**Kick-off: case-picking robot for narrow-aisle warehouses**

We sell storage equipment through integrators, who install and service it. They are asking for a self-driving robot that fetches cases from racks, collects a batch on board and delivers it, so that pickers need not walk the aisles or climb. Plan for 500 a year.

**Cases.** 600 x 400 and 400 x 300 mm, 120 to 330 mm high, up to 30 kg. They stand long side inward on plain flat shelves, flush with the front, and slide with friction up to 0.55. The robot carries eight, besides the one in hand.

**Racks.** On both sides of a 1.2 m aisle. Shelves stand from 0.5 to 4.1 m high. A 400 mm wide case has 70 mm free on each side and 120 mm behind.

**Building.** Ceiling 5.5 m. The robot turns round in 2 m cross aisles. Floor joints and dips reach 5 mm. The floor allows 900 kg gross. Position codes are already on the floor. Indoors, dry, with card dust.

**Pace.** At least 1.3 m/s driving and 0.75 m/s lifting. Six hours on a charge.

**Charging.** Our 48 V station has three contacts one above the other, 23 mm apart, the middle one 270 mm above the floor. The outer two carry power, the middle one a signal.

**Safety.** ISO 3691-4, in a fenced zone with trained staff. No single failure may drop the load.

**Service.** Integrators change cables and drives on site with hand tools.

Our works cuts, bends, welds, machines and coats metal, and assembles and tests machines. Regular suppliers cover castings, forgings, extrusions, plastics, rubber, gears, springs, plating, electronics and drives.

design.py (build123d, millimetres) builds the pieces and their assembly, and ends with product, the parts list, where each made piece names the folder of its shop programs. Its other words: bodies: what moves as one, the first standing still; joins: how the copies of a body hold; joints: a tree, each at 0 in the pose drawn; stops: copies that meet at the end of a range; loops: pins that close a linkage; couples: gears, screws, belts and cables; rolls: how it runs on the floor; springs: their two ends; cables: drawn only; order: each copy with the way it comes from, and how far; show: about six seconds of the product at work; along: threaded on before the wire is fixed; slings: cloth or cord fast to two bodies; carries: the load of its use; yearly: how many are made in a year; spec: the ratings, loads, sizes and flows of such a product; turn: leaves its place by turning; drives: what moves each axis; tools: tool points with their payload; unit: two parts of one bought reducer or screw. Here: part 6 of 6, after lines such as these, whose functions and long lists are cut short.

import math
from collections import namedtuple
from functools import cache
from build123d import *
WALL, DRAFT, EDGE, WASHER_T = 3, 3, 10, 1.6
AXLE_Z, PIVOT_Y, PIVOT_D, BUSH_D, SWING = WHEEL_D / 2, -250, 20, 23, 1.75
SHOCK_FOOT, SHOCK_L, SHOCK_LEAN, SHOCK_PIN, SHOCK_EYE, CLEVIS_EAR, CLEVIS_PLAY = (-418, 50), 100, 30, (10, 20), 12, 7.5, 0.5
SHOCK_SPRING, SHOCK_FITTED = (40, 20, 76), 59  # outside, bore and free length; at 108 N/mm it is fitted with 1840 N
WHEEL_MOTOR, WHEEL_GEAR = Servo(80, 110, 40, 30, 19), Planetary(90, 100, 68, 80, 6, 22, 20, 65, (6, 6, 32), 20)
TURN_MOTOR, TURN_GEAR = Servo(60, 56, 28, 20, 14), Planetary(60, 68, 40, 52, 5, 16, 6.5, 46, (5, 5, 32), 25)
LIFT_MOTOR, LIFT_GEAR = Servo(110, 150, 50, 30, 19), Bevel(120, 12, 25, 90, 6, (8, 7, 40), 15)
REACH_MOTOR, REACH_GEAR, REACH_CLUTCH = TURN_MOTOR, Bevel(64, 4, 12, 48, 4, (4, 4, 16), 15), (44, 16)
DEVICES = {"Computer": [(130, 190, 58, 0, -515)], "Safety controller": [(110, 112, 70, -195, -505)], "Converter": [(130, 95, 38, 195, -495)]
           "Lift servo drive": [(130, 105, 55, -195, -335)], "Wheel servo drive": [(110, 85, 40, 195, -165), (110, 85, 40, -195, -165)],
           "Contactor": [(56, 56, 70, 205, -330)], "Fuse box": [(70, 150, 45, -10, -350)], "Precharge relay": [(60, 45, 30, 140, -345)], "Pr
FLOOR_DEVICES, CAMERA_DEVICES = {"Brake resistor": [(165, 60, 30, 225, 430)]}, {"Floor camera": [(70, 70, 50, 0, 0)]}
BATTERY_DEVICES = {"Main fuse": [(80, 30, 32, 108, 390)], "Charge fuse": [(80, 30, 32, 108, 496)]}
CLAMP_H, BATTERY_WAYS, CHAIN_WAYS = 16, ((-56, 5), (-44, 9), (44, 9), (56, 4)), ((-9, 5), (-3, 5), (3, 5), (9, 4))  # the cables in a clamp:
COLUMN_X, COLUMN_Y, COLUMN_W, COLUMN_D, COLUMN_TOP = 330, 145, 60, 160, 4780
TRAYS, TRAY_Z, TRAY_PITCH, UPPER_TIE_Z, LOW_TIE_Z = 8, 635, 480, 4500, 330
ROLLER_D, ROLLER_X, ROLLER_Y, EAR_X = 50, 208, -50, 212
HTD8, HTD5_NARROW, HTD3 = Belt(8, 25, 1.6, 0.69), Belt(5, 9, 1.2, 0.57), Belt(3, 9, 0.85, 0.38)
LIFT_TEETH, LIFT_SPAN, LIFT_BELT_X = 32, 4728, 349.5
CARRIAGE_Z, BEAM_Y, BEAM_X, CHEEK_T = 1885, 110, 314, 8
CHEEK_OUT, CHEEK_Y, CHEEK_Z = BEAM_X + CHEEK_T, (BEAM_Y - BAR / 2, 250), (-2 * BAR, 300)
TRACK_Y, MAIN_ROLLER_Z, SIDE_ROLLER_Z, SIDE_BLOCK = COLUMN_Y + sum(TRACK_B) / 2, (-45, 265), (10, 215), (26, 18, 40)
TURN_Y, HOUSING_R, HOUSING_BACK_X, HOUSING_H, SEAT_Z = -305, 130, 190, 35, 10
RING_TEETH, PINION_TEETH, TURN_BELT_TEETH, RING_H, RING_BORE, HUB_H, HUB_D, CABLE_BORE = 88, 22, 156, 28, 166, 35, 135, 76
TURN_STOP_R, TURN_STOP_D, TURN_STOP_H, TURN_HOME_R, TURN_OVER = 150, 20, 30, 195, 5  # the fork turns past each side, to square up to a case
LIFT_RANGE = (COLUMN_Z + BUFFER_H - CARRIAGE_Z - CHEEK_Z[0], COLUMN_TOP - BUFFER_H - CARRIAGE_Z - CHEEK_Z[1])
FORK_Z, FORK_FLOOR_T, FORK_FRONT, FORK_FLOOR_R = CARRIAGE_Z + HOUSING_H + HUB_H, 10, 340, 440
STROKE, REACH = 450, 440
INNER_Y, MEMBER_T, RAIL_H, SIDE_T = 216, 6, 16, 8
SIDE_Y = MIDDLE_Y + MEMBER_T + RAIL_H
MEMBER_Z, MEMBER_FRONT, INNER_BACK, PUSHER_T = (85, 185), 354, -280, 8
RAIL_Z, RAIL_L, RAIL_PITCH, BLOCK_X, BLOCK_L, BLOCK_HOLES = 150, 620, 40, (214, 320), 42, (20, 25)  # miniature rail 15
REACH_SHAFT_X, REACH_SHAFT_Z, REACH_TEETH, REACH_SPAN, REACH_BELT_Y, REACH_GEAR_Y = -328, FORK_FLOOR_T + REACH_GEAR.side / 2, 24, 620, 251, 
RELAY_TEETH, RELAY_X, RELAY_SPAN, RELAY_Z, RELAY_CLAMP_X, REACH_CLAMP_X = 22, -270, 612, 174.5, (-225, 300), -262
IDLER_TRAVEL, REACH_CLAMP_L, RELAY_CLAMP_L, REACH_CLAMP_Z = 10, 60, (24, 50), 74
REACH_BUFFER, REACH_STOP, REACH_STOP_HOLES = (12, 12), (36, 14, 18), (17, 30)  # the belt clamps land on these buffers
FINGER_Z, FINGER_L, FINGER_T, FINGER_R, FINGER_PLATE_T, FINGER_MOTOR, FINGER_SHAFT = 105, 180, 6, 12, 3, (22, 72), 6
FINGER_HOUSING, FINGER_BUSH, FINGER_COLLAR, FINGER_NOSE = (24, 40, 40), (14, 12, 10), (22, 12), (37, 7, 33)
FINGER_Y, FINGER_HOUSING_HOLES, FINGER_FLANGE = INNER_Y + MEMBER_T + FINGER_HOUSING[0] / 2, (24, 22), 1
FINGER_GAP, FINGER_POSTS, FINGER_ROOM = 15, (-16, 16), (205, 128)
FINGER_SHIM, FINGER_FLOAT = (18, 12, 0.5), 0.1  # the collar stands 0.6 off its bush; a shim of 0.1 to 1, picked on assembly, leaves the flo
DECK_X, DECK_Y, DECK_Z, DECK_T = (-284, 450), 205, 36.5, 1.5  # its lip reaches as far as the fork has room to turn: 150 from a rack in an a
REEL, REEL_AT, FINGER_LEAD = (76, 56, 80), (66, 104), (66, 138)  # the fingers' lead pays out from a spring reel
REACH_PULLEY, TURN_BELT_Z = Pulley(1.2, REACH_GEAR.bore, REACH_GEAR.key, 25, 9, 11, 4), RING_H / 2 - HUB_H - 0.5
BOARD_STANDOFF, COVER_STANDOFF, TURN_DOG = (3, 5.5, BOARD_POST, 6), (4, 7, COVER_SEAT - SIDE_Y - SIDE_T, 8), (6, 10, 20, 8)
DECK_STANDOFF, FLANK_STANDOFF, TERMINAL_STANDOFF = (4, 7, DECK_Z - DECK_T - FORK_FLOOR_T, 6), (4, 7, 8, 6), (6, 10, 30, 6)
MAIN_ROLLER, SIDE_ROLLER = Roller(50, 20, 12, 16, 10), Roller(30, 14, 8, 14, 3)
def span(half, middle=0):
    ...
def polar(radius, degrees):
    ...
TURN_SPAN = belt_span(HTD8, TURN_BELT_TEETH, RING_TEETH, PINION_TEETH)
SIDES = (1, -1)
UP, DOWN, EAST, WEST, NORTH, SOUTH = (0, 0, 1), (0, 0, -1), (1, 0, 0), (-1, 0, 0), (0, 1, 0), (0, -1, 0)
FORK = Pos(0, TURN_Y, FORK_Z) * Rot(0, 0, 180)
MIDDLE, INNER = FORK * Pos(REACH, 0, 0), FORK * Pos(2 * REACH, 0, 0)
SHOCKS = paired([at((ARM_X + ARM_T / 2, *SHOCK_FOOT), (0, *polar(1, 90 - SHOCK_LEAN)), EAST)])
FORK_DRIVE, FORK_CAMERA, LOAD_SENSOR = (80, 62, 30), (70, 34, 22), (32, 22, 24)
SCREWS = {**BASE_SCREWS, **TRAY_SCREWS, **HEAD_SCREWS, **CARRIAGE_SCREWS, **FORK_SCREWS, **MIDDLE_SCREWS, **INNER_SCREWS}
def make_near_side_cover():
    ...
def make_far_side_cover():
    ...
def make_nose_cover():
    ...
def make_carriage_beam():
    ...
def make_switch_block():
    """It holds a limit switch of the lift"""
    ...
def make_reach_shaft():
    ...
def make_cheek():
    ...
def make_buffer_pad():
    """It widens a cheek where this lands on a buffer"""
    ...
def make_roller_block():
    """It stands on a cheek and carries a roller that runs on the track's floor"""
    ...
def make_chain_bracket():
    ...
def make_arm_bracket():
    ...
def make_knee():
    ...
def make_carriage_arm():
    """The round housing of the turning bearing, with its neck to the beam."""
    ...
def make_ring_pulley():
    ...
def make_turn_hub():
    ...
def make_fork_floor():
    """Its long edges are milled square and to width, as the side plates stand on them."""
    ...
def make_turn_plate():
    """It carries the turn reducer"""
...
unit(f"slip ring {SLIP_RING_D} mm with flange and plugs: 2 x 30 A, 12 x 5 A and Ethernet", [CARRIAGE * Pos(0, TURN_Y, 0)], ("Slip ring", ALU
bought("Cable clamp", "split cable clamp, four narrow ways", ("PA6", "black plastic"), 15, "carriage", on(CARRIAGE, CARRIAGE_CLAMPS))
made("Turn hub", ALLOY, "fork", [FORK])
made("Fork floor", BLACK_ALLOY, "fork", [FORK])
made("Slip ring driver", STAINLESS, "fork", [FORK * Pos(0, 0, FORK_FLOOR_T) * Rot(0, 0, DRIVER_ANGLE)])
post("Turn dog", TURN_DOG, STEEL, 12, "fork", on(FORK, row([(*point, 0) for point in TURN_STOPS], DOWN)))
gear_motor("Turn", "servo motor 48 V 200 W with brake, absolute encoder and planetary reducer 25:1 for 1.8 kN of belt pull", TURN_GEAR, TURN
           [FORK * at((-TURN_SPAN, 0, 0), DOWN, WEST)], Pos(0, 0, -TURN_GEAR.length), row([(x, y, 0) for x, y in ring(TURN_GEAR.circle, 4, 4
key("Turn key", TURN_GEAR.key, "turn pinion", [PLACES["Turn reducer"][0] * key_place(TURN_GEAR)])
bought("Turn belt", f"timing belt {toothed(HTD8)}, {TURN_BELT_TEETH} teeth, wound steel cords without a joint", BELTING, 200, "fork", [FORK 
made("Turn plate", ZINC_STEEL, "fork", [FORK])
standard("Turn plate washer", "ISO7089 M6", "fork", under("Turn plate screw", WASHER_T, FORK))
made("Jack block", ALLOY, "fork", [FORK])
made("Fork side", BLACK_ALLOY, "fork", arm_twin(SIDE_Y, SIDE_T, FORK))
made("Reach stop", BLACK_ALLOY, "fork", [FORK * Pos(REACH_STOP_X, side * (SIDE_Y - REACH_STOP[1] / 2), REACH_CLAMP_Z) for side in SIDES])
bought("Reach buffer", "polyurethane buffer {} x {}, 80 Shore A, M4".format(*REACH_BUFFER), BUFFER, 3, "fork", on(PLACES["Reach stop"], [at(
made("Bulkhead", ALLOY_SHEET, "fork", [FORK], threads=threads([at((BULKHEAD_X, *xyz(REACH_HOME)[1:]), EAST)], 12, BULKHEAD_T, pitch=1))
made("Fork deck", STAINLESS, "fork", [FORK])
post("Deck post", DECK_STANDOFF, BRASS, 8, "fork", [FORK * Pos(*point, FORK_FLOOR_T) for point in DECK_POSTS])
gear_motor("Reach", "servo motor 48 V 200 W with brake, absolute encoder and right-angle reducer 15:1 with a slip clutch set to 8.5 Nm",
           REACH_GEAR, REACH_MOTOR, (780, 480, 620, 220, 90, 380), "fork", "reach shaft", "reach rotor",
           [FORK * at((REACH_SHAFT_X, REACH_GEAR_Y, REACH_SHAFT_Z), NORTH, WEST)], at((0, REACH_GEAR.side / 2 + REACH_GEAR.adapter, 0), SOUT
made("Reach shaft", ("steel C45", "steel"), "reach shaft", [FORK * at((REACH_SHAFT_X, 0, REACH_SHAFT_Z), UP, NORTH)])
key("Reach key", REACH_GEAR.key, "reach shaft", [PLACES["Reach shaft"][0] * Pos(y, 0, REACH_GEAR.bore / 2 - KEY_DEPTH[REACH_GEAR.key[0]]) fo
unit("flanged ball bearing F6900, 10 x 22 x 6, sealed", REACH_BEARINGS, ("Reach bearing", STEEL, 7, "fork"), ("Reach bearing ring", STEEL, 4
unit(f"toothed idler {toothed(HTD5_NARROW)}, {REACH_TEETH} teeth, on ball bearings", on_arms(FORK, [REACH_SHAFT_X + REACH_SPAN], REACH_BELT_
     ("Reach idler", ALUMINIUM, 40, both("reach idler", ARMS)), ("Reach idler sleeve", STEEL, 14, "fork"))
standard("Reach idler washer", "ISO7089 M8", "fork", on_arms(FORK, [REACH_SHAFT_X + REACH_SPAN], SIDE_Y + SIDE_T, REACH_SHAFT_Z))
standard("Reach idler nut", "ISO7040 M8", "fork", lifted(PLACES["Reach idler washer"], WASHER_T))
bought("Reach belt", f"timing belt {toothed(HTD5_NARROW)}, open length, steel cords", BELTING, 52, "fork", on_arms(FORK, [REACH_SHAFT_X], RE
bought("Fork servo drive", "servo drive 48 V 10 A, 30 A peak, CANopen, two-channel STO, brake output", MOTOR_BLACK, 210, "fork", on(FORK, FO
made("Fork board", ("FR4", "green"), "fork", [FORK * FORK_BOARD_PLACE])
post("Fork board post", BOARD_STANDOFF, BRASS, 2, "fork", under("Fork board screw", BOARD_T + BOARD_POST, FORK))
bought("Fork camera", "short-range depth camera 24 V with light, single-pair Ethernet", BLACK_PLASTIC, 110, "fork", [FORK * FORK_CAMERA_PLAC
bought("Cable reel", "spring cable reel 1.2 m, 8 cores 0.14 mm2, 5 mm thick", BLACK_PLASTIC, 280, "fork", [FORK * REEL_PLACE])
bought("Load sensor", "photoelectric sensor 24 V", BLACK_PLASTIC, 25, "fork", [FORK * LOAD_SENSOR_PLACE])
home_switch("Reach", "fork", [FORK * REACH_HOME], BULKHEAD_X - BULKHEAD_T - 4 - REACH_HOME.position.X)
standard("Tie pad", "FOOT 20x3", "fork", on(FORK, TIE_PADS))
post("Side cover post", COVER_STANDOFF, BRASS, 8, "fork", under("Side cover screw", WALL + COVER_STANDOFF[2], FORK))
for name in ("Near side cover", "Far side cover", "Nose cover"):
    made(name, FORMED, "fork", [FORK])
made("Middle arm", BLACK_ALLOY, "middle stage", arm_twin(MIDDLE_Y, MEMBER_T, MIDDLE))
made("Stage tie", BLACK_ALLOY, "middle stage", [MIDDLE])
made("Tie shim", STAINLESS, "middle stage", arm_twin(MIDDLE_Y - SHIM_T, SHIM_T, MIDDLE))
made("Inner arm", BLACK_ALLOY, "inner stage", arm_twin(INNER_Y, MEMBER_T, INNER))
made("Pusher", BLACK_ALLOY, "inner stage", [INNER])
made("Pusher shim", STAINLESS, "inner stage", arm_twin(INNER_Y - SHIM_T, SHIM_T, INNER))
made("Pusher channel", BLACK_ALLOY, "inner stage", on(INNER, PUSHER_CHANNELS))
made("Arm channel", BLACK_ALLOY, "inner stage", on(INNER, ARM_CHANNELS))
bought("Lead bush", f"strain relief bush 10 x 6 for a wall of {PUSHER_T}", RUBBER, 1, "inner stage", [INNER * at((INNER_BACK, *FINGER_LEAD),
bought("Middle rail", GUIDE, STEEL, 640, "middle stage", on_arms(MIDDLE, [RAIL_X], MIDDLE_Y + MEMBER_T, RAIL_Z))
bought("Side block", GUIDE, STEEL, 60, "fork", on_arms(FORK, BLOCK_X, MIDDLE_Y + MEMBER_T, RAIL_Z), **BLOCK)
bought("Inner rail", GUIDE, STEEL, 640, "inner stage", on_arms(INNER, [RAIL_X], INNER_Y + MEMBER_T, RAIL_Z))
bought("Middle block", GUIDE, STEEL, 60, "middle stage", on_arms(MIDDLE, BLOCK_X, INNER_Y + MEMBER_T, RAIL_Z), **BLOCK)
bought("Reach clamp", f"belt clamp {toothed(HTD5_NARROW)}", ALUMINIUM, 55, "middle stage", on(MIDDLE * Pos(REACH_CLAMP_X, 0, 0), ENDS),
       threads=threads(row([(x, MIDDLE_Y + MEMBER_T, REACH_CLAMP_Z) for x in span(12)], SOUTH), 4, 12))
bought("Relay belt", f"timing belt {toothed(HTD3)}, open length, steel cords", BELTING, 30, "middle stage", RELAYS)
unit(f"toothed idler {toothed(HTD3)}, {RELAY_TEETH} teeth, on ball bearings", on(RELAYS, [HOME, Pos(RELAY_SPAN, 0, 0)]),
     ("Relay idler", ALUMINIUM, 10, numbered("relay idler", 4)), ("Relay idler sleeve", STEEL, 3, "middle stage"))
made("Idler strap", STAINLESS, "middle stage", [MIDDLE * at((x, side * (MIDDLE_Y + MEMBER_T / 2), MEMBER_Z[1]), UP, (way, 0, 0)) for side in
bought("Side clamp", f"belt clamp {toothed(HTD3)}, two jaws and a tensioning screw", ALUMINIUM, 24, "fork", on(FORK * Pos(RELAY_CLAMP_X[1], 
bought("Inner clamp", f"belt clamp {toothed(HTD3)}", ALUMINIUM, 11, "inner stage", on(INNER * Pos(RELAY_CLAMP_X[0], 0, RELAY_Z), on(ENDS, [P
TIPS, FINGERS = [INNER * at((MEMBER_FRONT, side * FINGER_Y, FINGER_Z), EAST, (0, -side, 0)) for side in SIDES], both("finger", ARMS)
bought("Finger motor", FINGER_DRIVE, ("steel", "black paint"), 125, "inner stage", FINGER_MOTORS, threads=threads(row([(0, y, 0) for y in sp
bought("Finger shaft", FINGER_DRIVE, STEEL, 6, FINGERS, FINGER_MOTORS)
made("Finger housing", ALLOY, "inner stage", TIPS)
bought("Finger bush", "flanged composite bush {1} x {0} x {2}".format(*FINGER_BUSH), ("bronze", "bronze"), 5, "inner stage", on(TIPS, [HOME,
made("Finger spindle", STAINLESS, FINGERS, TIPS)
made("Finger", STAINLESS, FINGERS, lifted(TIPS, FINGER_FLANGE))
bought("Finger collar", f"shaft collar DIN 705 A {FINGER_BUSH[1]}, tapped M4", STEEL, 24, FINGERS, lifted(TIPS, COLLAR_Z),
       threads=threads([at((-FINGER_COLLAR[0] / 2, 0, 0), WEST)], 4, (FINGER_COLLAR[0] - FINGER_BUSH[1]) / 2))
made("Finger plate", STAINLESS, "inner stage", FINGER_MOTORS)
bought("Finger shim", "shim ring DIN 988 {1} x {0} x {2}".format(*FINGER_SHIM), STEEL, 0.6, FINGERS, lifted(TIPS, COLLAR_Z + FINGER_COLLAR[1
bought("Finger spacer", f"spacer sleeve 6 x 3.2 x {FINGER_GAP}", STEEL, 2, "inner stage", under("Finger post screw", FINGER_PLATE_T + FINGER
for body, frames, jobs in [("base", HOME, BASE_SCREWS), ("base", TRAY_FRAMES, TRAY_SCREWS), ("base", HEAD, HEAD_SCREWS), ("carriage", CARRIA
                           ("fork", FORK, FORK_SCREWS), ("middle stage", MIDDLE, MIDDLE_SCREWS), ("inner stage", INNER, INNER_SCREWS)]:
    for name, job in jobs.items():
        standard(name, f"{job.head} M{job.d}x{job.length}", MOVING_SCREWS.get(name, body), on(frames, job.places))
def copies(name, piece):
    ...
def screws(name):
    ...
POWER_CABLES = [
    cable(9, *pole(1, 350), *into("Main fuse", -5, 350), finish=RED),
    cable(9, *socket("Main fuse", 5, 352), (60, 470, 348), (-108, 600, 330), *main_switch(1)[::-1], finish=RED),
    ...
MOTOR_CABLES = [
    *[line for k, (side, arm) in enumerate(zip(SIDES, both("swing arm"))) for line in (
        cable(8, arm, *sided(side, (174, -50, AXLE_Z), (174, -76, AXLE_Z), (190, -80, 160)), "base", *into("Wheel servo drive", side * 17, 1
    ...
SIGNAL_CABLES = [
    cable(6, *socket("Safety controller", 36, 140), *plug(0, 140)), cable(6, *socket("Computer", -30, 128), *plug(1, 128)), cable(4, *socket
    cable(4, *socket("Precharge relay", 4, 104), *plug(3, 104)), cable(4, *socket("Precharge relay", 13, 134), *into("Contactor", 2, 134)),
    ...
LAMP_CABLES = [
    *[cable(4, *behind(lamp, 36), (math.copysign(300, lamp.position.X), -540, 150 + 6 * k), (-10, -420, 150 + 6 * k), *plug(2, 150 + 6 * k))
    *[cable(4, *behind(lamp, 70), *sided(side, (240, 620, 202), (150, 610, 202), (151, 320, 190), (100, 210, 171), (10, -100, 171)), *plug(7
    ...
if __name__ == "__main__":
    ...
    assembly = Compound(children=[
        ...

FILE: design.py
        *copies("Reach pulley", make_pulley(HTD5_NARROW, REACH_TEETH, *REACH_PULLEY)),  # Reach pulley
        *copies("Lift belt", make_belt(HTD8, LIFT_TEETH, LIFT_TEETH, LIFT_SPAN)),  # Lift belt
        *copies("Switch block", make_switch_block()),  # Switch block
        *copies("Lift home switch", make_proximity_switch()),  # Lift home switch
        *copies("Lift switch nut", make_nut(12, 17, 4)),  # Lift switch nut
        *copies("Carriage beam", make_carriage_beam()),  # Carriage beam
        *copies("Cheek", make_cheek()),  # Cheek
        *copies("Beam pin", make_spring_pin()),  # Beam pin
        *copies("Buffer pad", make_buffer_pad()),  # Buffer pad
        *copies("Roller block", make_roller_block()),  # Roller block
        *copies("Main roller stud", make_roller_stud(MAIN_ROLLER)),  # Main roller stud
        *copies("Main roller", make_roller_tyre(MAIN_ROLLER)),  # Main roller
        *copies("Side roller stud", make_roller_stud(SIDE_ROLLER)),  # Side roller stud
        *copies("Side roller", make_roller_tyre(SIDE_ROLLER)),  # Side roller
        *copies("Roller nut", make_nut(12, 18, 6)),  # Roller nut
        *copies("Lift clamp", make_lift_clamp()),  # Lift clamp
        *copies("Chain bracket", make_chain_bracket()),  # Chain bracket
        *copies("Arm bracket", make_arm_bracket()),  # Arm bracket
        *copies("Knee", make_knee()),  # Knee
        *copies("Arm bracket nut", make_slot_nut()),  # Arm bracket nut
        *copies("Carriage arm", make_carriage_arm()),  # Carriage arm
        *copies("Slewing outer ring", make_slew_ring(False)),  # Slewing outer ring
        *copies("Slewing inner ring", make_slew_ring(True)),  # Slewing inner ring
        *copies("Ring pulley", make_ring_pulley()),  # Ring pulley
        *copies("Turn buffer", make_buffer(TURN_STOP_D, TURN_STOP_H, 8)),  # Turn buffer
        *copies("Turn home switch", make_proximity_switch()),  # Turn home switch
        *copies("Turn switch nut", make_nut(12, 17, 4)),  # Turn switch nut
        *copies("Slip ring", make_slip_ring()),  # Slip ring
        *copies("Slip ring rotor", make_slip_ring_rotor()),  # Slip ring rotor
        *copies("Cable clamp", make_cable_clamp(CHAIN_WAYS)),  # Cable clamp
        *copies("Turn hub", make_turn_hub()),  # Turn hub
        *copies("Fork floor", make_fork_floor()),  # Fork floor
        *copies("Slip ring driver", make_slip_ring_driver()),  # Slip ring driver
        *copies("Turn dog", make_post(*TURN_DOG)),  # Turn dog
        *copies("Turn reducer", make_reducer(TURN_GEAR, TURN_MOTOR)),  # Turn reducer
        *copies("Turn reducer output", make_reducer_output(TURN_GEAR, TURN_MOTOR)),  # Turn reducer output
        *copies("Turn stator", make_stator(TURN_MOTOR)),  # Turn stator
        *copies("Turn rotor", make_rotor(TURN_MOTOR, 30)),  # Turn rotor
        *copies("Turn encoder", make_encoder(TURN_MOTOR)),  # Turn encoder
        *copies("Turn brake", make_brake(TURN_MOTOR)),  # Turn brake
        *copies("Turn key", make_key(TURN_GEAR.key)),  # Turn key
        *copies("Turn belt", make_belt(HTD8, RING_TEETH, PINION_TEETH, TURN_SPAN)),  # Turn belt
        *copies("Turn plate", make_turn_plate()),  # Turn plate
        *copies("Turn plate washer", make_sleeve(12, 6.4, WASHER_T)),  # Turn plate washer
        *copies("Jack block", make_jack_block()),  # Jack block
        *copies("Fork side", make_fork_side()),  # Fork side
        *copies("Reach stop", make_reach_stop()),  # Reach stop
        *copies("Reach buffer", make_buffer(*REACH_BUFFER, 4, 8)),  # Reach buffer
        *copies("Bulkhead", make_bulkhead()),  # Bulkhead
        *copies("Fork deck", make_fork_deck()),  # Fork deck
        *copies("Deck post", make_post(*DECK_STANDOFF)),  # Deck post
        *copies("Reach reducer", make_bevel_case(REACH_GEAR, REACH_MOTOR)),  # Reach reducer
        *copies("Reach reducer output", make_bevel_output(REACH_GEAR, 90)),  # Reach reducer output
        *copies("Reach stator", make_stator(REACH_MOTOR)),  # Reach stator
        *copies("Reach rotor", make_rotor(REACH_MOTOR, 13.4)),  # Reach rotor
        *copies("Reach encoder", make_encoder(REACH_MOTOR)),  # Reach encoder
        *copies("Reach brake", make_brake(REACH_MOTOR)),  # Reach brake
        *copies("Reach shaft", make_reach_shaft()),  # Reach shaft
        *copies("Reach key", make_key(REACH_GEAR.key)),  # Reach key
        *copies("Reach bearing", make_reach_bearing()),  # Reach bearing
        *copies("Reach bearing ring", make_reach_bearing_ring()),  # Reach bearing ring
        *copies("Reach idler", make_idler(HTD5_NARROW, REACH_TEETH, 1.2, 14)),  # Reach idler
        *copies("Reach idler sleeve", make_idler_sleeve(8.1, 14, -8, SIDE_Y - REACH_BELT_Y)),  # Reach idler sleeve
        *copies("Reach idler washer", make_sleeve(16, 8.4, WASHER_T)),  # Reach idler washer
        *copies("Reach idler nut", make_lock_nut(8, 13, 6.8, 2.4)),  # Reach idler nut
        *copies("Reach belt", make_belt(HTD5_NARROW, REACH_TEETH, REACH_TEETH, REACH_SPAN)),  # Reach belt
        *copies("Fork servo drive", make_device(*FORK_DRIVE, 6)),  # Fork servo drive
        *copies("Fork board", make_fork_board()),  # Fork board
        *copies("Fork board post", make_post(*BOARD_STANDOFF)),  # Fork board post
        *copies("Fork camera", make_fork_camera()),  # Fork camera
        *copies("Cable reel", make_device(*REEL)),  # Cable reel
        *copies("Load sensor", make_device(*LOAD_SENSOR)),  # Load sensor
        *copies("Reach home switch", make_proximity_switch()),  # Reach home switch
        *copies("Reach switch nut", make_nut(12, 17, 4)),  # Reach switch nut
        *copies("Tie pad", make_rubber_pad()),  # Tie pad
        *copies("Side cover post", make_post(*COVER_STANDOFF)),  # Side cover post
        *copies("Near side cover", make_near_side_cover()),  # Near side cover
        *copies("Far side cover", make_far_side_cover()),  # Far side cover
        *copies("Nose cover", make_nose_cover()),  # Nose cover
        *copies("Middle arm", make_middle_arm()),  # Middle arm
        *copies("Stage tie", make_stage_tie()),  # Stage tie
        *copies("Tie shim", make_tie_shim()),  # Tie shim
        *copies("Inner arm", make_inner_arm()),  # Inner arm
        *copies("Pusher", make_pusher()),  # Pusher
        *copies("Pusher shim", make_pusher_shim()),  # Pusher shim
        *copies("Pusher channel", make_pusher_channel()),  # Pusher channel
        *copies("Arm channel", make_arm_channel()),  # Arm channel
        *copies("Lead bush", make_grommet(10, 6, PUSHER_T)),  # Lead bush
        *copies("Middle rail", make_rail()),  # Middle rail
        *copies("Side block", make_rail_block()),  # Side block
        *copies("Inner rail", make_rail()),  # Inner rail
        *copies("Middle block", make_rail_block()),  # Middle block
        *copies("Reach clamp", make_reach_clamp()),  # Reach clamp
        *copies("Relay belt", make_belt(HTD3, RELAY_TEETH, RELAY_TEETH, RELAY_SPAN)),  # Relay belt
        *copies("Relay idler", make_idler(HTD3, RELAY_TEETH, 0.9, 6)),  # Relay idler
        *copies("Relay idler sleeve", make_idler_sleeve(3.1, 6, -6.5, MEMBER_Z[1] - RELAY_Z)),  # Relay idler sleeve
        *copies("Idler strap", make_idler_strap()),  # Idler strap
        *copies("Side clamp", make_relay_clamp(RELAY_CLAMP_L[1])),  # Side clamp
        *copies("Inner clamp", make_relay_clamp(RELAY_CLAMP_L[0])),  # Inner clamp
        *copies("Finger motor", make_finger_motor()),  # Finger motor
        *copies("Finger shaft", make_finger_shaft()),  # Finger shaft
        *copies("Finger housing", make_finger_housing()),  # Finger housing
        *copies("Finger bush", make_bush(*FINGER_BUSH, 20, FINGER_FLANGE)),  # Finger bush
        *copies("Finger spindle", make_finger_spindle()),  # Finger spindle
        *copies("Finger", make_finger()),  # Finger
        *copies("Finger collar", make_finger_collar()),  # Finger collar
        *copies("Finger plate", make_finger_plate()),  # Finger plate
        *copies("Finger shim", make_sleeve(*FINGER_SHIM)),  # Finger shim
        *copies("Finger spacer", make_sleeve(6, 3.2, FINGER_GAP)),  # Finger spacer
        *screws("Castor screw"),  # Castor screw
        *screws("Deck plate screw"),  # Deck plate screw
        *screws("Chain plug screw"),  # Chain plug screw
        *screws("Rear castor screw"),  # Rear castor screw
        *screws("Bumper rail screw"),  # Bumper rail screw
        *screws("Pivot screw"),  # Pivot screw
        *screws("Lug screw"),  # Lug screw
        *screws("Wheel reducer screw"),  # Wheel reducer screw
        *screws("Wheel screw"),  # Wheel screw
        *screws("Skirt screw"),  # Skirt screw
        *screws("Lift gearbox screw"),  # Lift gearbox screw
        *screws("Fall brake screw"),  # Fall brake screw
        *screws("Flange bearing screw"),  # Flange bearing screw
        *screws("Bearing set screw"),  # Bearing set screw
        *screws("Lift pulley set screw"),  # Lift pulley set screw
        *screws("Electrical plate screw"),  # Electrical plate screw
        *screws("Device screw"),  # Device screw
        *screws("Floor device screw"),  # Floor device screw
        *screws("Stand screw"),  # Stand screw
        *screws("Floor camera screw"),  # Floor camera screw
        *screws("Fuse holder screw"),  # Fuse holder screw
        *screws("Lead clamp screw"),  # Lead clamp screw
        *screws("Main switch screw"),  # Main switch screw
        *screws("Terminal screw"),  # Terminal screw
        *screws("Safety board screw"),  # Safety board screw
        *screws("Battery strap screw"),  # Battery strap screw
        *screws("Scanner screw"),  # Scanner screw
        *screws("Contact screw"),  # Contact screw
        *screws("Port screw"),  # Port screw
        *screws("Front cover screw"),  # Front cover screw
        *screws("Front ledge screw"),  # Front ledge screw
        *screws("Middle cover screw"),  # Middle cover screw
        *screws("Flank screw"),  # Flank screw
        *screws("Apron screw"),  # Apron screw
        *screws("Rear cover screw"),  # Rear cover screw
        *screws("Column foot screw"),  # Column foot screw
        *screws("Gusset screw"),  # Gusset screw
        *screws("Foot screw"),  # Foot screw
        *screws("Crossbar screw"),  # Crossbar screw
        *screws("Low tie screw"),  # Low tie screw
        *screws("Drive cover screw"),  # Drive cover screw
        *screws("Station screw"),  # Station screw
        *screws("Band screw"),  # Band screw
        *screws("Chain anchor screw"),  # Chain anchor screw
        *screws("Chain hood screw"),  # Chain hood screw
        *screws("Chain guide screw"),  # Chain guide screw
        *screws("Switch block screw"),  # Switch block screw
        *screws("Tray screw"),  # Tray screw
        *screws("Roller ear screw"),  # Roller ear screw
        *screws("Head screw"),  # Head screw
        *screws("Tension screw"),  # Tension screw
        *screws("Head cover screw"),  # Head cover screw
        *screws("Head end screw"),  # Head end screw
        *screws("Case guard screw"),  # Case guard screw
        *screws("Chain end screw"),  # Chain end screw
        *screws("Beam screw"),  # Beam screw
        *screws("Roller block screw"),  # Roller block screw
        *screws("Buffer pad screw"),  # Buffer pad screw
        *screws("Lift clamp screw"),  # Lift clamp screw
        *screws("Chain bracket screw"),  # Chain bracket screw
        *screws("Arm bracket screw"),  # Arm bracket screw
        *screws("Carriage arm screw"),  # Carriage arm screw
        *screws("Outer ring screw"),  # Outer ring screw
        *screws("Slip ring screw"),  # Slip ring screw
        *screws("Cable clamp screw"),  # Cable clamp screw
        *screws("Inner ring screw"),  # Inner ring screw
        *screws("Turn reducer screw"),  # Turn reducer screw
        *screws("Turn plate screw"),  # Turn plate screw
        *screws("Jack block screw"),  # Jack block screw
        *screws("Jack screw"),  # Jack screw
        *screws("Turn pulley set screw"),  # Turn pulley set screw
        *screws("Reach gearbox screw"),  # Reach gearbox screw
        *screws("Reach pulley set screw"),  # Reach pulley set screw
        *screws("Fork side screw"),  # Fork side screw
        *screws("Reach idler screw"),  # Reach idler screw
        *screws("Reach stop screw"),  # Reach stop screw
        *screws("Driver screw"),  # Driver screw
        *screws("Side block screw"),  # Side block screw
        *screws("Side clamp screw"),  # Side clamp screw
        *screws("Bulkhead screw"),  # Bulkhead screw
        *screws("Fork drive screw"),  # Fork drive screw
        *screws("Fork board screw"),  # Fork board screw
        *screws("Fork sensor screw"),  # Fork sensor screw
        *screws("Fork deck screw"),  # Fork deck screw
        *screws("Side cover screw"),  # Side cover screw
        *screws("Nose screw"),  # Nose screw
        *screws("Middle rail screw"),  # Middle rail screw
        *screws("Middle block screw"),  # Middle block screw
        *screws("Relay idler screw"),  # Relay idler screw
        *screws("Idler strap screw"),  # Idler strap screw
        *screws("Reach clamp screw"),  # Reach clamp screw
        *screws("Stage tie screw"),  # Stage tie screw
        *screws("Inner rail screw"),  # Inner rail screw
        *screws("Inner stop screw"),  # Inner stop screw
        *screws("Inner clamp screw"),  # Inner clamp screw
        *screws("Pusher screw"),  # Pusher screw
        *screws("Channel screw"),  # Channel screw
        *screws("Finger housing screw"),  # Finger housing screw
        *screws("Finger motor screw"),  # Finger motor screw
        *screws("Finger set screw"),  # Finger set screw
        *screws("Finger post screw"),  # Finger post screw
    ])

# ---------------------------------------------------------------- joints, joins and the order of assembly
def every(*names):
    """All copies of these pieces; a name with a number is one copy."""
    return [copy for name in names for copy in ([f"{name}-{k + 1}" for k in range(len(PLACES[name]))] if name in PLACES else [name])]


def place_of(copy):
    name, number = copy.rsplit("-", 1)
    return PLACES[name][int(number) - 1]


def body_of(copy):
    return next(body for body, members in BODIES.items() if copy in members)


def hinge(parent, copy, axis=None, name=None, **more):
    """The body of this copy turns about the copy's z axis."""
    place = place_of(copy)
    return {"name": name or body_of(copy), "type": "hinge", "on": parent, "moves": body_of(copy), "at": xyz(place), "axis": xyz(axis or place.z_axis.direction), **more}


def joined(kind, firsts, seconds):
    """Join each of the first copies to its share of the second."""
    firsts, seconds = every(*firsts.split(", ")), every(*seconds.split(", "))
    return [[copy, seconds[k * len(seconds) // len(firsts)], kind] for k, copy in enumerate(firsts)]


def put(names, way=UP, travel=None, **more):
    return [{"put": every(*names.split(", ")), "from": xyz(way), "travel": travel or 150, **more}]


def put_by(names, *path):
    return [{"put": every(*names.split(", ")), "path": [xyz(move) for move in path]}]


def fit(names, travel=None, sense=1, only=lambda copy: True):
    """Put copies along their own z axes; those that come from one way go in together."""
    steps = []
    for name in names.split(", "):
        ways = {}
        for copy in filter(only, every(name)):
            ways.setdefault(tuple(xyz(place_of(copy).z_axis.direction * sense)), []).append(copy)
        piece = name.rsplit("-", 1)[0]
        steps += [{"put": group, "from": list(way), "travel": travel or (SCREWS[piece].length + 2 if piece in SCREWS else 20)} for way, group in ways.items()]
    return steps


def aside(name, steps, way=UP, travel=150, path=None):
    """Build a group aside, then put it."""
    return [{"group": name, "steps": steps}, {"put": [f"@{name}"], **({"path": [xyz(move) for move in path]} if path else {"from": xyz(way), "travel": travel})}]


def laid_in(names):
    return [{"put": [copy], "in_place": "threaded"} for copy in every(*names.split(", "))]


def slid_in(name, way, travel, only=lambda copy: True):
    """Slot nuts go in from one end of their bar, the farthest first."""
    rows = {}
    for copy in filter(only, every(*name.split(", "))):
        rows.setdefault(round(place_of(copy).position.dot(Vector(way))), []).append(copy)
    return [{"put": rows[depth], "from": xyz(way), "travel": travel} for depth in sorted(rows)]


def motor_parts(name, k=1):
    return ", ".join(f"{piece}-{k}" for piece in (f"{name} {part}" for part in ("reducer", "reducer output", "stator", "rotor", "encoder", "brake")) if piece in PIECES)


def at_side(side):
    return lambda copy: place_of(copy).position.X * side > 0


def on_arm(side):
    return lambda copy: (TURN_Y - place_of(copy).position.Y) * side > 0


def on_pusher(copy):
    return abs(place_of(copy).position.Y - TURN_Y) < INNER_Y


def wheel_steps(k, side):
    out, inward, here = (side, 0, 0), (-side, 0, 0), at_side(side)
    arm = put(f"Swing arm-{k}") + put(f"Arm boss-{k}", out) + put(f"Pivot bush-{k}", inward, 30) + put(f"Pivot bush-{k + 2}", out, 30)
    return (fit("Arm buffer", only=here) + put(f"Pivot pin-{k}", out, 200) + fit(f"Pivot washer-{k}, Pivot screw-{k}")
            + aside(f"swing arm {k}", arm, out, 200) + put(f"Pivot lug-{k}", out, 100) + fit("Lug screw", only=here)
            + put_by(motor_parts("Wheel", k), (-side * 158, 0, 0), (0, 0, 200)) + fit("Wheel reducer screw", only=here) + fit(f"Wheel key-{k}", 10)
            + put(f"Wheel hub-{k}, Tyre-{k}", out, 100) + fit(f"Wheel washer-{k}, Wheel lock washer-{k}, Wheel screw-{k}")
            + put_by(f"Shock absorber-{k}, Shock rod-{k}, Shock spring-{k}", (0, *polar(2 * SHOCK_EYE + 2, 180 - SHOCK_LEAN)), (side * 150, 0, 0)) + fit("Shock pin", 40, only=here))


def foot_steps(k, side):
    foot = put(f"Foot plate-{k}") + put(f"Foot gusset-{2 * k - 1}, Foot gusset-{2 * k}") + put(f"Foot back-{k}", NORTH)
    steps = put(f"Eye plate-{k}", DOWN) + fit(f"Lashing eye-{k}") + aside(f"foot {k}", foot, NORTH, 300) + put(f"Foot shim-{2 * k - 1}, Foot shim-{2 * k}", SOUTH, 40)
    return steps + fit("Column foot screw, Gusset screw", only=at_side(side)) + fit("Gusset nut", 20, -1, at_side(side)) + put(f"Column sleeve-{k}", DOWN, 40)


def tray_steps(k):
    return aside(f"tray {k}", put(f"Tray-{k}") + [step for n in (2 * k - 1, 2 * k) for step in aside(f"rib {n}", put(f"Tray rib-{n}") + put(f"Tray pad-{n}", SOUTH), DOWN)], NORTH, 200)


def cheek_steps(k, side):
    out, here = (side, 0, 0), at_side(side)
    steps = put(f"Cheek-{k}") + put(f"Roller block-{k}, Roller block-{k + 2}", out) + fit("Roller block screw", only=here)
    for n in (k, k + 2):
        steps += put(f"Side roller stud-{n}, Side roller-{n}", NORTH, 40) + put(f"Main roller stud-{n}, Main roller-{n}", out, 40) + fit(f"Roller nut-{n}", sense=-1)
    steps += put(f"Buffer pad-{k}, Buffer pad-{k + 2}", (-side, 0, 0)) + put(f"Chain bracket-{k}", out) + fit("Buffer pad screw, Chain bracket screw", only=here)
    return aside(f"cheek {k}", steps, out)


def arm_steps(k, side):
    out, here, blocks = (0, -side, 0), on_arm(side), [2 * k - 1, 2 * k]
    motor = put(f"Finger plate-{k}") + put(f"Finger motor-{k}, Finger shaft-{k}", EAST, 40) + fit("Finger motor screw", only=here)
    tip = (put(f"Finger housing-{k}") + fit("Finger bush", only=here) + aside(f"finger {k}", put(f"Finger spindle-{k}") + put(f"Finger-{k}", EAST, 70), WEST, 70)
           + put(f"Finger shim-{k}", EAST, 20) + put(f"Finger collar-{k}", EAST, 20) + fit("Finger spacer", only=here) + aside(f"finger motor {k}", motor, EAST, 40) + fit("Finger post screw, Finger set screw", only=here))
    steps = put(f"Pusher shim-{k}", out) + put(f"Inner arm-{k}", out) + fit("Pusher screw", only=here) + aside(f"finger drive {k}", tip, out)
    steps += fit("Finger housing screw, Inner stop screw", only=here) + put(f"Inner clamp-{k}", out) + fit("Inner clamp screw", only=here)
    steps += put(f"Arm channel-{k}", out) + fit("Channel screw", only=lambda copy: here(copy) and not on_pusher(copy))
    steps += put(f"Inner rail-{k}, Middle block-{blocks[0]}, Middle block-{blocks[1]}", out) + fit("Inner rail screw", only=here) + put(f"Middle arm-{k}", out)
    steps += fit("Middle block screw", only=here) + put(f"Reach clamp-{k}", out) + fit("Reach clamp screw", only=here)
    steps += [step for n in blocks for step in put(f"Relay idler-{n}, Relay idler sleeve-{n}", UP, 30)] + fit("Idler strap, Idler strap screw, Relay idler screw", only=here)
    return steps + put(f"Middle rail-{k}, Side block-{blocks[0]}, Side block-{blocks[1]}", out) + fit("Middle rail screw", only=here)


def side_steps(k, side):
    here = on_arm(side)
    plate = put(f"Fork side-{k}") + put(f"Side clamp-{k}", (0, side, 0)) + put(f"Reach idler-{k}, Reach idler sleeve-{k}", (0, side, 0), 30) + fit("Side clamp screw, Reach idler screw, Reach idler washer, Reach idler nut", only=here)
    plate += put(f"Reach stop-{k}", (0, side, 0)) + fit("Reach stop screw, Reach buffer", only=here) + put(f"Reach bearing-{k}, Reach bearing ring-{k}", (0, side, 0), 20)
    return aside(f"fork side {k}", plate, (0, -side, 0)) + fit("Side block screw", only=here)


PAIR = list(zip((1, 2), SIDES))
CHASSIS = (put("Floor plate") + put("Web") + put("Cross rib") + put("Outrigger, Short rib, Shock lug") + put("Battery tray") + put("End skirt") + put("End deck, Front deck") + put("Side deck, Right side deck")
           + put("Port plate") + fit("Web grommet") + put("Edge strip", SOUTH, 20) + put("Rib strip", UP, 20))
RUNNING_GEAR = ([step for k, side in PAIR for step in wheel_steps(k, side)]
                + put("Castor spacer", DOWN) + [step for k in range(1, 5) for step in put(f"Castor plate-{k}, Castor fork-{k}, Castor wheel-{k}", DOWN)] + fit("Castor screw, Rear castor screw"))
TORQUE_ARM = aside("torque arm", put("Torque arm") + put("Torque bush", EAST, 30), WEST, 30)
LIFT_DRIVE = (aside("lift drive", put(motor_parts("Lift")) + TORQUE_ARM + fit("Lift gearbox screw"), path=[(8, 0, 0), (0, 0, 200)]) + fit("Torque screw", 40)
              + put("Fall brake, Fall brake disc", UP, 200) + fit("Fall brake screw")
              + aside("lift shaft", put("Lift shaft") + put("Lift key-1, Lift key-2"), EAST, 850)
              + [step for k, side in PAIR for step in put(f"Flange bearing-{k}, Flange bearing ring-{k}", (side, 0, 0), 180)]
              + fit("Flange bearing screw, Bearing set screw") + fit("Pulley spacer", 130) + put("Lift key-3, Lift key-4", UP, 80) + fit("Lift pulley", 130) + fit("Lift pulley set screw"))
ELECTRICS = (put("Camera stand, Cable bridge") + fit("Stand screw") + put("Floor camera, Lead clamp") + fit("Floor camera screw, Lead clamp screw")
             + put("Plate spacer") + put("Electrical plate") + fit("Electrical plate screw") + put(", ".join([*DEVICES, *FLOOR_DEVICES]))
             + fit("Device screw, Floor device screw, Safety board post") + put("Safety board") + fit("Safety board screw")
             + put("Battery", UP, 300) + aside("battery strap", put("Battery strap") + put("Battery pad", DOWN, 300), UP, 300) + fit("Battery strap screw")
             + put(", ".join(BATTERY_DEVICES)) + fit("Fuse holder screw") + put("Scanner hood") + fit("Hood grommet", 8)
             + put("Scanner-1, Scanner window-1", NORTH) + put("Scanner-2, Scanner window-2", SOUTH) + fit("Scanner screw")
             + put("Side skirt-1", EAST) + put("Side skirt-2", WEST) + fit("Skirt screw, Long post, Short post, Flank post")
             + put("Bumper rail-1", NORTH, 400) + put("Bumper rail-2", SOUTH, 400) + fit("Bumper rail screw") + put("Bumper", DOWN, 30))
LIMIT_STEPS = [step for k in (1, 2) for step in aside(f"limit switch {k}", put(f"Switch block-{k}") + fit(f"Lift home switch-{k}, Lift switch nut-{k}", 80, -1), WEST, 60)]

MAST = (aside("mast", put("Left column") + foot_steps(1, 1) + fit("Crossbar pin", 20, -1, at_side(1)) + put("Crossbar, Low tie", WEST) + slid_in("Roller ear nut, Drive cover nut", WEST, 2 * COLUMN_X)
              + fit("Crossbar pin", only=at_side(-1)) + aside("right column", put("Right column") + foot_steps(2, -1), WEST) + fit("Crossbar screw, Low tie screw", 80), UP, 300)
        + fit("Foot pin, Foot screw, Foot post, Lift buffer-1, Lift buffer-2") + LIMIT_STEPS + fit("Switch block screw") + put("Chain plug", SOUTH, 30) + fit("Chain plug screw")
        + put("Chain guide", SOUTH) + put("Column band", NORTH, 200) + fit("Chain guide screw, Band screw"))
CARRIAGE_STEPS = aside("carriage", put("Carriage beam") + slid_in("Arm bracket nut", WEST, 2 * BEAM_X) + [step for k, side in PAIR for step in cheek_steps(k, side)] + fit("Beam pin, Beam screw")
                       + aside("arm bracket", put("Arm bracket") + put("Knee", DOWN), SOUTH) + fit("Arm bracket screw") + put("Carriage arm") + fit("Carriage arm screw")
                       + put("Slewing outer ring, Slewing inner ring") + put("Ring pulley") + fit("Outer ring screw, Turn buffer") + fit("Turn home switch, Turn switch nut", 80)
                       + put("Slip ring, Slip ring rotor, Cable clamp", DOWN) + fit("Slip ring screw, Cable clamp screw"), UP, COLUMN_TOP - CARRIAGE_Z + 200)
# The ends of each slack belt are drawn out of the groove above the carriage and closed in their clamp, which is then laid back and slid down behind the cheek.
LIFT_CLAMP_STEPS = [step for k, side in PAIR for step in put_by(f"Lift clamp-{k}", (0, 0, CHEEK_Z[1] + 10), (-side * 60, 0, 0))] + fit("Lift clamp screw")
HEAD_STEPS = (aside("head", put("Head plate") + put("Idler bridge") + fit("Lift buffer-3, Lift buffer-4"), UP, 200) + fit("Head screw", 150)
              + [step for k, side in PAIR for step in aside(f"idler {k}", put(f"Idler axle-{k}") + put(f"Lift idler-{k}, Lift idler sleeve-{k}", EAST), (side, 0, 0))]
              + put("Tension nut-1, Tension nut-4", WEST, 40) + put("Tension nut-2, Tension nut-3", EAST, 40) + fit("Tension screw") + laid_in("Lift belt") + LIFT_CLAMP_STEPS
              + put("Case guard") + fit("Case guard screw") + put("Head cover", UP, 200) + put("Head end-1", EAST) + put("Head end-2", WEST) + fit("Head cover screw, Head end screw, Number plate, Beacon"))
FORK_DRIVES = (put("Fork floor") + fit("Turn dog") + put("Turn plate, Jack block", DOWN) + fit("Turn plate washer, Turn plate screw, Jack block screw, Jack screw")
               + put(motor_parts("Turn")) + fit("Turn reducer screw") + fit("Turn key", 10) + fit("Turn pinion", 50) + fit("Turn pulley set screw")
               + put(motor_parts("Reach")) + fit("Reach gearbox screw") + aside("reach shaft", put("Reach shaft") + put("Reach key-1"), SOUTH, 450) + put("Reach key-2, Reach key-3", UP, 20)
               + fit("Reach pulley", 60, -1) + fit("Reach pulley set screw") + put("Load sensor, Fork camera") + fit("Fork sensor screw"))
BULKHEAD_STEPS = put("Bulkhead") + fit("Fork servo drive, Cable reel, Fork drive screw, Fork board post, Fork board, Fork board screw") + fit("Tie pad", sense=-1)
FORK_BENCH = (put("Pusher") + fit("Lead bush, Pusher channel") + fit("Channel screw", only=on_pusher) + arm_steps(1, 1) + arm_steps(2, -1) + put("Stage tie", EAST) + put("Tie shim", EAST) + fit("Stage tie screw") + side_steps(1, 1)
              + aside("fork floor", FORK_DRIVES + aside("bulkhead", BULKHEAD_STEPS, WEST, 120) + fit("Bulkhead screw, Deck post"), NORTH, 600)
              + side_steps(2, -1) + fit("Fork side screw") + laid_in("Reach belt, Relay belt")
              + fit("Reach home switch", 80) + fit("Reach switch nut", 80, -1)
              + fit("Side cover post") + put("Near side cover", SOUTH, 60) + put("Far side cover", NORTH, 60) + fit("Side cover screw"))
# The endless turn belt lies round the ring before the fork comes down, and is slipped over the pinion with the turn plate slid in. The plate is then jacked out and clamped.
FORK_STEPS = (put("Turn hub") + aside("fork", FORK_BENCH) + fit("Inner ring screw") + laid_in("Turn belt") + fit("Slip ring driver", 30) + fit("Driver screw")
              + put("Fork deck", WEST, 1600) + fit("Fork deck screw") + put("Nose cover", EAST, 220)
              + fit("Nose screw") + laid_in("Cable chain") + fit("Chain clamp", 60) + fit("Chain anchor screw, Chain end screw") + put("Chain hood", SOUTH, 50) + fit("Chain hood screw"))
TRAY_STEPS = ([step for k in range(1, TRAYS + 1) for step in tray_steps(k)] + fit("Tray screw", 60) + fit("Grip strip", 100)
              + [step for k in range(1, TRAYS + 1) for step in aside(f"roller {k}", put(f"Tray roller-{k}, Tray roller axle-{k}") + put(f"Roller ear-{2 * k - 1}", EAST, 30)
                                                                     + put(f"Roller ear-{2 * k}", WEST, 30), DOWN, 100)] + fit("Roller ear screw"))
COVERS = (fit("Deck prop", 200) + fit("Deck spacer") + put("Deck plate", UP, 60) + fit("Deck plate screw, Deck pad")
          + put_by("Middle cover", (0, 0, 22), (0, -175, 0), (0, 0, 200)) + fit("Middle cover washer, Middle cover screw, Flank screw, Reflector") + put_by("Drive cover", (0, -30, 0), (0, -150, 100)) + fit("Drive cover screw")
          + aside("front cover", put("Front cover") + put("Stop button-1, Stop button head-1") + fit("Stop button nut-1", 50, -1) + fit("Head lamp"))
          + aside("apron", put("Tail apron") + fit("Vent"), UP, 260) + fit("Front cover washer, Front cover screw, Front ledge washer, Front ledge screw, Apron washer, Apron screw, Port post")
          + aside("charging port", put("Charging block") + put("Charging contact", NORTH) + fit("Contact screw") + fit("Terminal post", 40) + fit("Terminal washer, Terminal screw"), NORTH)
          + fit("Port washer, Port screw, Main switch, Main switch screw")
          + aside("rear cover", put("Rear cover") + put("Stop button-2, Stop button head-2") + fit("Stop button nut-2", 50, -1) + fit("Tail lamp, Sounder"), NORTH, 550)
          + fit("Rear cover washer, Rear cover screw, Keypad") + [step for k, side in PAIR for step in put(f"Stop station-{k}, Stop station head-{k}", (side, 0, 0))] + fit("Station screw"))

DRAWN_IN, TRAY_LEVEL = {"reach": -REACH}, TRAY_Z + ROLLER_D / 2 + 3 - FORK_Z - DECK_Z  # there the deck is just over the lowest tray's roller
LIFT_RATIO, REACH_RATIO = 360 / (HTD8.pitch * LIFT_TEETH), 360 / (HTD5_NARROW.pitch * REACH_TEETH)  # degrees of the shaft for a millimetre
STAGE = {"type": "slide", "at": xyz(FORK * Pos(0, 0, RAIL_Z)), "axis": xyz(WEST), "range": [-REACH, STROKE - REACH]}

product = {
    "name": "Case-handling warehouse robot",
    "yearly": 500,
    "pieces": PIECES,
    "bodies": BODIES,
    "joins": [
        # Steel is MAG welded in stitches; the ribs are TIG welded to their pads and spot welded to the trays.
        *joined("weld", "Web, Cross rib, Outrigger, Short rib, Shock lug, End skirt, Battery tray", "Floor plate"), *joined("weld", "Side deck, Right side deck", "Web"), *joined("weld", "Web", "Cross rib"),
        *[[rib, other, "weld"] for rib in every("Outrigger", "Short rib") for other in (("Web-1", "Side deck-1") if place_of(rib).position.X == 0 else ("Web-2", "Right side deck-1"))],
        *joined("weld", "Web", "End deck"), *joined("weld", "Web", "Front deck"), *joined("weld", "End skirt", "End deck, Front deck"), *joined("weld", "Port plate", "End deck"),
        *joined("weld", "Outrigger-5, Outrigger-6", "End deck"), *joined("weld", "Finger", "Finger spindle"),
        *joined("weld", "Arm boss", "Swing arm"), *joined("weld", "Foot gusset", "Foot plate"), *joined("weld", "Foot gusset", "Foot back"),
        *joined("weld", "Tray pad", "Tray rib"), *joined("weld", "Tray rib", "Tray"),
        *joined("weld", "Idler bridge", "Head plate"), *joined("weld", "Knee", "Arm bracket"),
        *joined("press", "Pivot bush", "Arm boss, Arm boss"), *joined("press", "Reach bearing", "Fork side"), *joined("press", "Reach bearing ring", "Reach shaft"),
        *joined("press", "Finger bush", "Finger housing"), *joined("press", "Torque bush", "Torque arm"), *joined("press", "Crossbar pin", "Crossbar, Crossbar"), *joined("press", "Beam pin", "Carriage beam"),
        *joined("press", "Foot pin", "Foot plate"),
        *joined("glue", "Bumper", "Bumper rail"), *joined("glue", "Head lamp", "Front cover"), *joined("glue", "Tail lamp, Sounder", "Rear cover"), *joined("glue", "Vent", "Tail apron"),
        *joined("glue", "Keypad, Reflector", "Middle cover"), *joined("glue", "Deck pad", "Deck plate"), *joined("glue", "Number plate, Beacon", "Head cover"), *joined("glue", "Tie pad", "Bulkhead"),
        *joined("glue", "Battery pad", "Battery strap"), *joined("glue", "Rib strip", "Cross rib"), *joined("glue", "Column sleeve", "Left column, Right column"),
        *joined("glue", "Grip strip", "Tray"), *[[f"Carton-{k // 2 + 1}", strip, "rests"] for k, strip in enumerate(every("Grip strip")[2:])]],
    "joints": [
        {"name": "lift", "type": "slide", "on": "base", "moves": "carriage", "at": [0, TRACK_Y, CARRIAGE_Z], "axis": xyz(UP), "range": list(LIFT_RANGE)},
        hinge("carriage", "Turn hub-1", name="turn", range=[-180 - TURN_OVER, TURN_OVER], after=DRAWN_IN),
        {"name": "reach", "on": "fork", "moves": "middle stage", **STAGE}, {"name": "inner reach", "on": "middle stage", "moves": "inner stage", **STAGE},
        hinge("inner stage", "Finger-1", EAST, range=[0, 90]), hinge("inner stage", "Finger-2", WEST, range=[0, 90]),
        *[hinge("base", copy, EAST, range=[-SWING, SWING], holds_by="load") for copy in every("Arm boss")],
        *[hinge("base", copy, EAST) for copy in every("Shock absorber")],
        *[{"name": piston, "type": "slide", "on": case, "moves": piston, "at": xyz(place), "axis": xyz(place.z_axis.direction)} for case, piston, place in zip(both("shock"), both("shock rod"), SHOCKS)],
        *[hinge(arm, copy, EAST) for arm, copy in zip(both("swing arm") * 2, every("Wheel hub", "Wheel rotor"))],
        *[hinge("base", copy) for copy in every("Castor fork")], *[hinge(castor, copy) for castor, copy in zip(numbered("castor", 4), every("Castor wheel"))],
        *[hinge("base", copy, EAST) for copy in every("Lift pulley-1", "Lift idler", "Tray roller")], hinge("base", "Lift rotor-1"),
        *[hinge("carriage", copy) for copy in every("Main roller", "Side roller")],
        *[hinge("fork", copy, UP) for copy in every("Turn pinion", "Turn rotor", "Reach rotor")], *[hinge("fork", copy, SOUTH) for copy in every("Reach pulley-1", "Reach idler")],
        *[hinge("middle stage", copy) for copy in every("Relay idler")]],
    "loops": [{"between": [piston, arm], "at": xyz(place * Pos(0, 0, SHOCK_L)), "axis": xyz(EAST)} for piston, arm, place in zip(both("shock rod"), both("swing arm"), SHOCKS)],
    "springs": [{"copy": copy, **{end: [body, xyz(place * Pos(0, 0, z))] for end, body, z in zip(("from", "to"), bodies, span(SHOCK_FITTED / 2, SHOCK_L / 2))}}
                for copy, place, *bodies in zip(every("Shock spring"), SHOCKS, both("shock"), both("shock rod"))],
    "stops": [
        {"joint": "lift", "at": LIFT_RANGE[0], "between": ["Cheek-1", "Lift buffer-1"]}, {"joint": "lift", "at": LIFT_RANGE[1], "between": ["Cheek-1", "Lift buffer-3"]},
        {"joint": "reach", "at": -REACH, "between": ["Stage tie-1", "Tie pad-1"]}, {"joint": "reach", "at": STROKE - REACH, "between": ["Reach clamp-1", "Reach buffer-1"]},
        *[{"joint": arm, "at": end, "between": [f"Swing arm-{k}", f"Arm buffer-{n}"]} for k, arm in zip((1, 2), both("swing arm")) for n, end in zip((2 * k - 1, 2 * k), span(SWING))]],
    "couples": [  # The fork's belts run open.
        *[{"follows": body_of(f"{name} rotor-{k}"), "drive": body_of(f"{name} reducer output-{k}"), "ratio": gear.ratio, "between": [f"{name} rotor-{k}", f"{name} reducer output-{k}"], "unit": True}
          for name, gear, k in (("Wheel", WHEEL_GEAR, 1), ("Wheel", WHEEL_GEAR, 2), ("Lift", LIFT_GEAR, 1), ("Turn", TURN_GEAR, 1), ("Reach", REACH_GEAR, 1))],
        {"follows": "lift shaft", "drive": "lift", "ratio": -LIFT_RATIO, "between": ["Lift pulley-1", "Lift clamp-1"], "belt": "Lift belt-1"},
        *[{"follows": idler, "drive": "lift shaft", "between": [f"Lift idler-{k}", f"Lift pulley-{k}"], "belt": f"Lift belt-{k}"} for k, idler in zip((1, 2), both("idler"))],
        {"follows": "turn pinion", "drive": "turn", "between": ["Turn pinion-1", "Ring pulley-1"], "belt": "Turn belt-1", 
         "crossed": True},  # the belt isn't crossed; the pinion walks round the fixed ring, which reverses its sense
        {"follows": "reach shaft", "drive": "reach", "ratio": REACH_RATIO, "between": ["Reach pulley-1", "Reach clamp-1"], "belt": "Reach belt-1"},
        *[{"follows": idler, "drive": "reach shaft", "between": [f"Reach idler-{k}", f"Reach pulley-{k}"], "belt": f"Reach belt-{k}"} for k, idler in zip((1, 2), both("reach idler", ARMS))],
        {"follows": "inner reach", "drive": "reach", "ratio": 1, "between": ["Inner clamp-1", "Side clamp-1"], "belt": "Relay belt-1"}],
    "slings": [[chain, "base", "carriage"] for chain in every("Cable chain")],  # the chains only follow the carriage, and never come taut
    "rolls": {"along": xyz(SOUTH), "wheels": [[body_of(copy), copy] for copy in every("Tyre", "Castor wheel")]},
    "drives": [
        *[{"joint": wheel, "by": [f"Wheel stator-{k}", f"Wheel rotor-{k}"], "rated": 45, "peak": 135, "speed": 860, "brake": True} for k, wheel in zip((1, 2), both("wheel"))],
        {"joint": "lift", "by": ["Lift stator-1", "Lift rotor-1"], "rated": 1550, "peak": 4000, "speed": 850, "brake": True},
        {"joint": "turn", "by": ["Turn stator-1", "Turn rotor-1"], "rated": 50, "peak": 140, "speed": 120, "brake": True},
        {"joint": "reach", "by": ["Reach stator-1", "Reach rotor-1"], "rated": 430, "peak": 445, "speed": 400, "brake": True},
        *[{"joint": finger, "by": [f"Finger motor-{k}", f"Finger shaft-{k}"], "rated": 0.6, "peak": 1.2, "speed": 180} for k, finger in zip((1, 2), FINGERS)]],
    # The point is the middle of a case between the arms. The arms only slide it, and its weight lies on the shelf or on the fork's deck
    "tools": [{"on": "Pusher-1", "at": xyz(INNER * Pos((INNER_BACK + MEMBER_FRONT) / 2, 0, FINGER_Z)), "payload_kg": 30}],
    # Rails. 48 V: battery, 125 A fuse beside its pole, main switch, contactor, fuse box; 50 A steady and 150 A peak on 16 mm2. The keypad's power key wakes the battery and puts it to sleep.
    # From the fuse box, plus and minus in one cable each: lift 60 A on 10 mm2, wheels 30 A on 4 mm2 each, fork 20 A on 2.5 mm2.
    # Precharge: at each start and reset, the coil's 24 V first closes the precharge relay, which fills the drives' capacitors from the box's 5 A fuse through 10 ohm, with 5 A at most.
    # It passes the 24 V on to the contactor only when the bus is within 2 V of the battery, after some 0.3 s, so the contacts make under 70 A. A stop drops both.
    # 24 V: converter, 12 A, fed between main switch and contactor through the box's 10 A fuse, and shared out by the safety board: computer 3 A, safety controller with its scanners 2 A,
    # the base's drives with their three motor brakes 4 A, fork with its two motor brakes 4 A, lamps 2 A, contactor coil and fall brake 3 A.
    # Charging: the outer contacts lead through a 50 A fuse to the battery's charging port, which is dead until the charger signals on the middle contact.
    # Wheel motors, their brakes and encoders: a wheel servo drive each (20 A, 60 A peak). Lift motor, brake, encoder and brake resistor: the lift servo drive (40 A, 120 A peak).
    # Turn and reach motors, their brakes and encoders: a fork servo drive each (10 A, 30 A peak). 48 V comes through the left chain; 24 V, CAN, both STO channels and Ethernet come through
    # the right one; all pass the slip ring. Finger motors and their angle sensors: two H-bridges (0.5 A) and two inputs of the fork board, by the reel's lead.
    # The chains' loops are narrow, so each function has a thin chain cable of its own, plugged at both ends: two single cores of 2.5 mm2 on the left; 24 V, CAN and STO on the right,
    # all 5 thick and bent at 8 diameters; and single-pair Ethernet, 4 thick and bent at 10.
    # Load sensor, turn and reach home switches: inputs of the fork board. Fork camera: 24 V from the fork board, Ethernet to the computer. Floor camera and battery: the computer.
    # Stop buttons, stop stations, bumpers, scanners, keypads, the lift's two switches and the case guard, which bars lift and turn: 26 inputs of the safety controller, which shares CAN with the computer and the drives, and so passes on
    # home, warning field and brake release, and takes the lamps' orders. Lamps, beacons and sounder: its plain outputs, through switches on the safety board.
    # A stop: the controller has the drives brake on a ramp, the wheels at 0.5 m/s2 within 3 s, then drops four pulse-tested outputs, which show a short to 24 V or to each other. STO1 and STO2 run apart to all five drives and to two
    # relays in the fingers' supply. The other two drop force-guided relays, one in the plus and one in the minus of contactor coil and fall brake; these and the contactor's mirror contact report back.
    "cables": POWER_CABLES + MOTOR_CABLES + SIGNAL_CABLES + LAMP_CABLES,
    "order": (CHASSIS + RUNNING_GEAR + LIFT_DRIVE + ELECTRICS + MAST + TRAY_STEPS + CARRIAGE_STEPS + HEAD_STEPS + FORK_STEPS + COVERS + put_by("Carton", (0, 0, 75), (0, 600, 0))),
    "show": [{"move": {"near finger": 90, "far finger": 90}, "seconds": 0.4}, {"move": {"near finger": 0, "far finger": 0}, "seconds": 0.4}, {"move": DRAWN_IN, "seconds": 1},
             {"move": {"turn": -90, "lift": TRAY_LEVEL, "roll": 900}, "seconds": 1.8}, {"move": {"reach": -52}, "seconds": 0.8}, {"move": {"near finger": 90, "far finger": 90}, "seconds": 0.4},
             {"move": DRAWN_IN, "seconds": 0.8}, {"move": {"lift": 1200, "turn": -180}, "seconds": 1.6}],
    "carries": [{"on": [tray], "newtons": 300} for tray in every("Tray-1", "Fork deck")],
    "spec": {"grams": 450000,
             "volts": 48, "run_hours": 6},
}
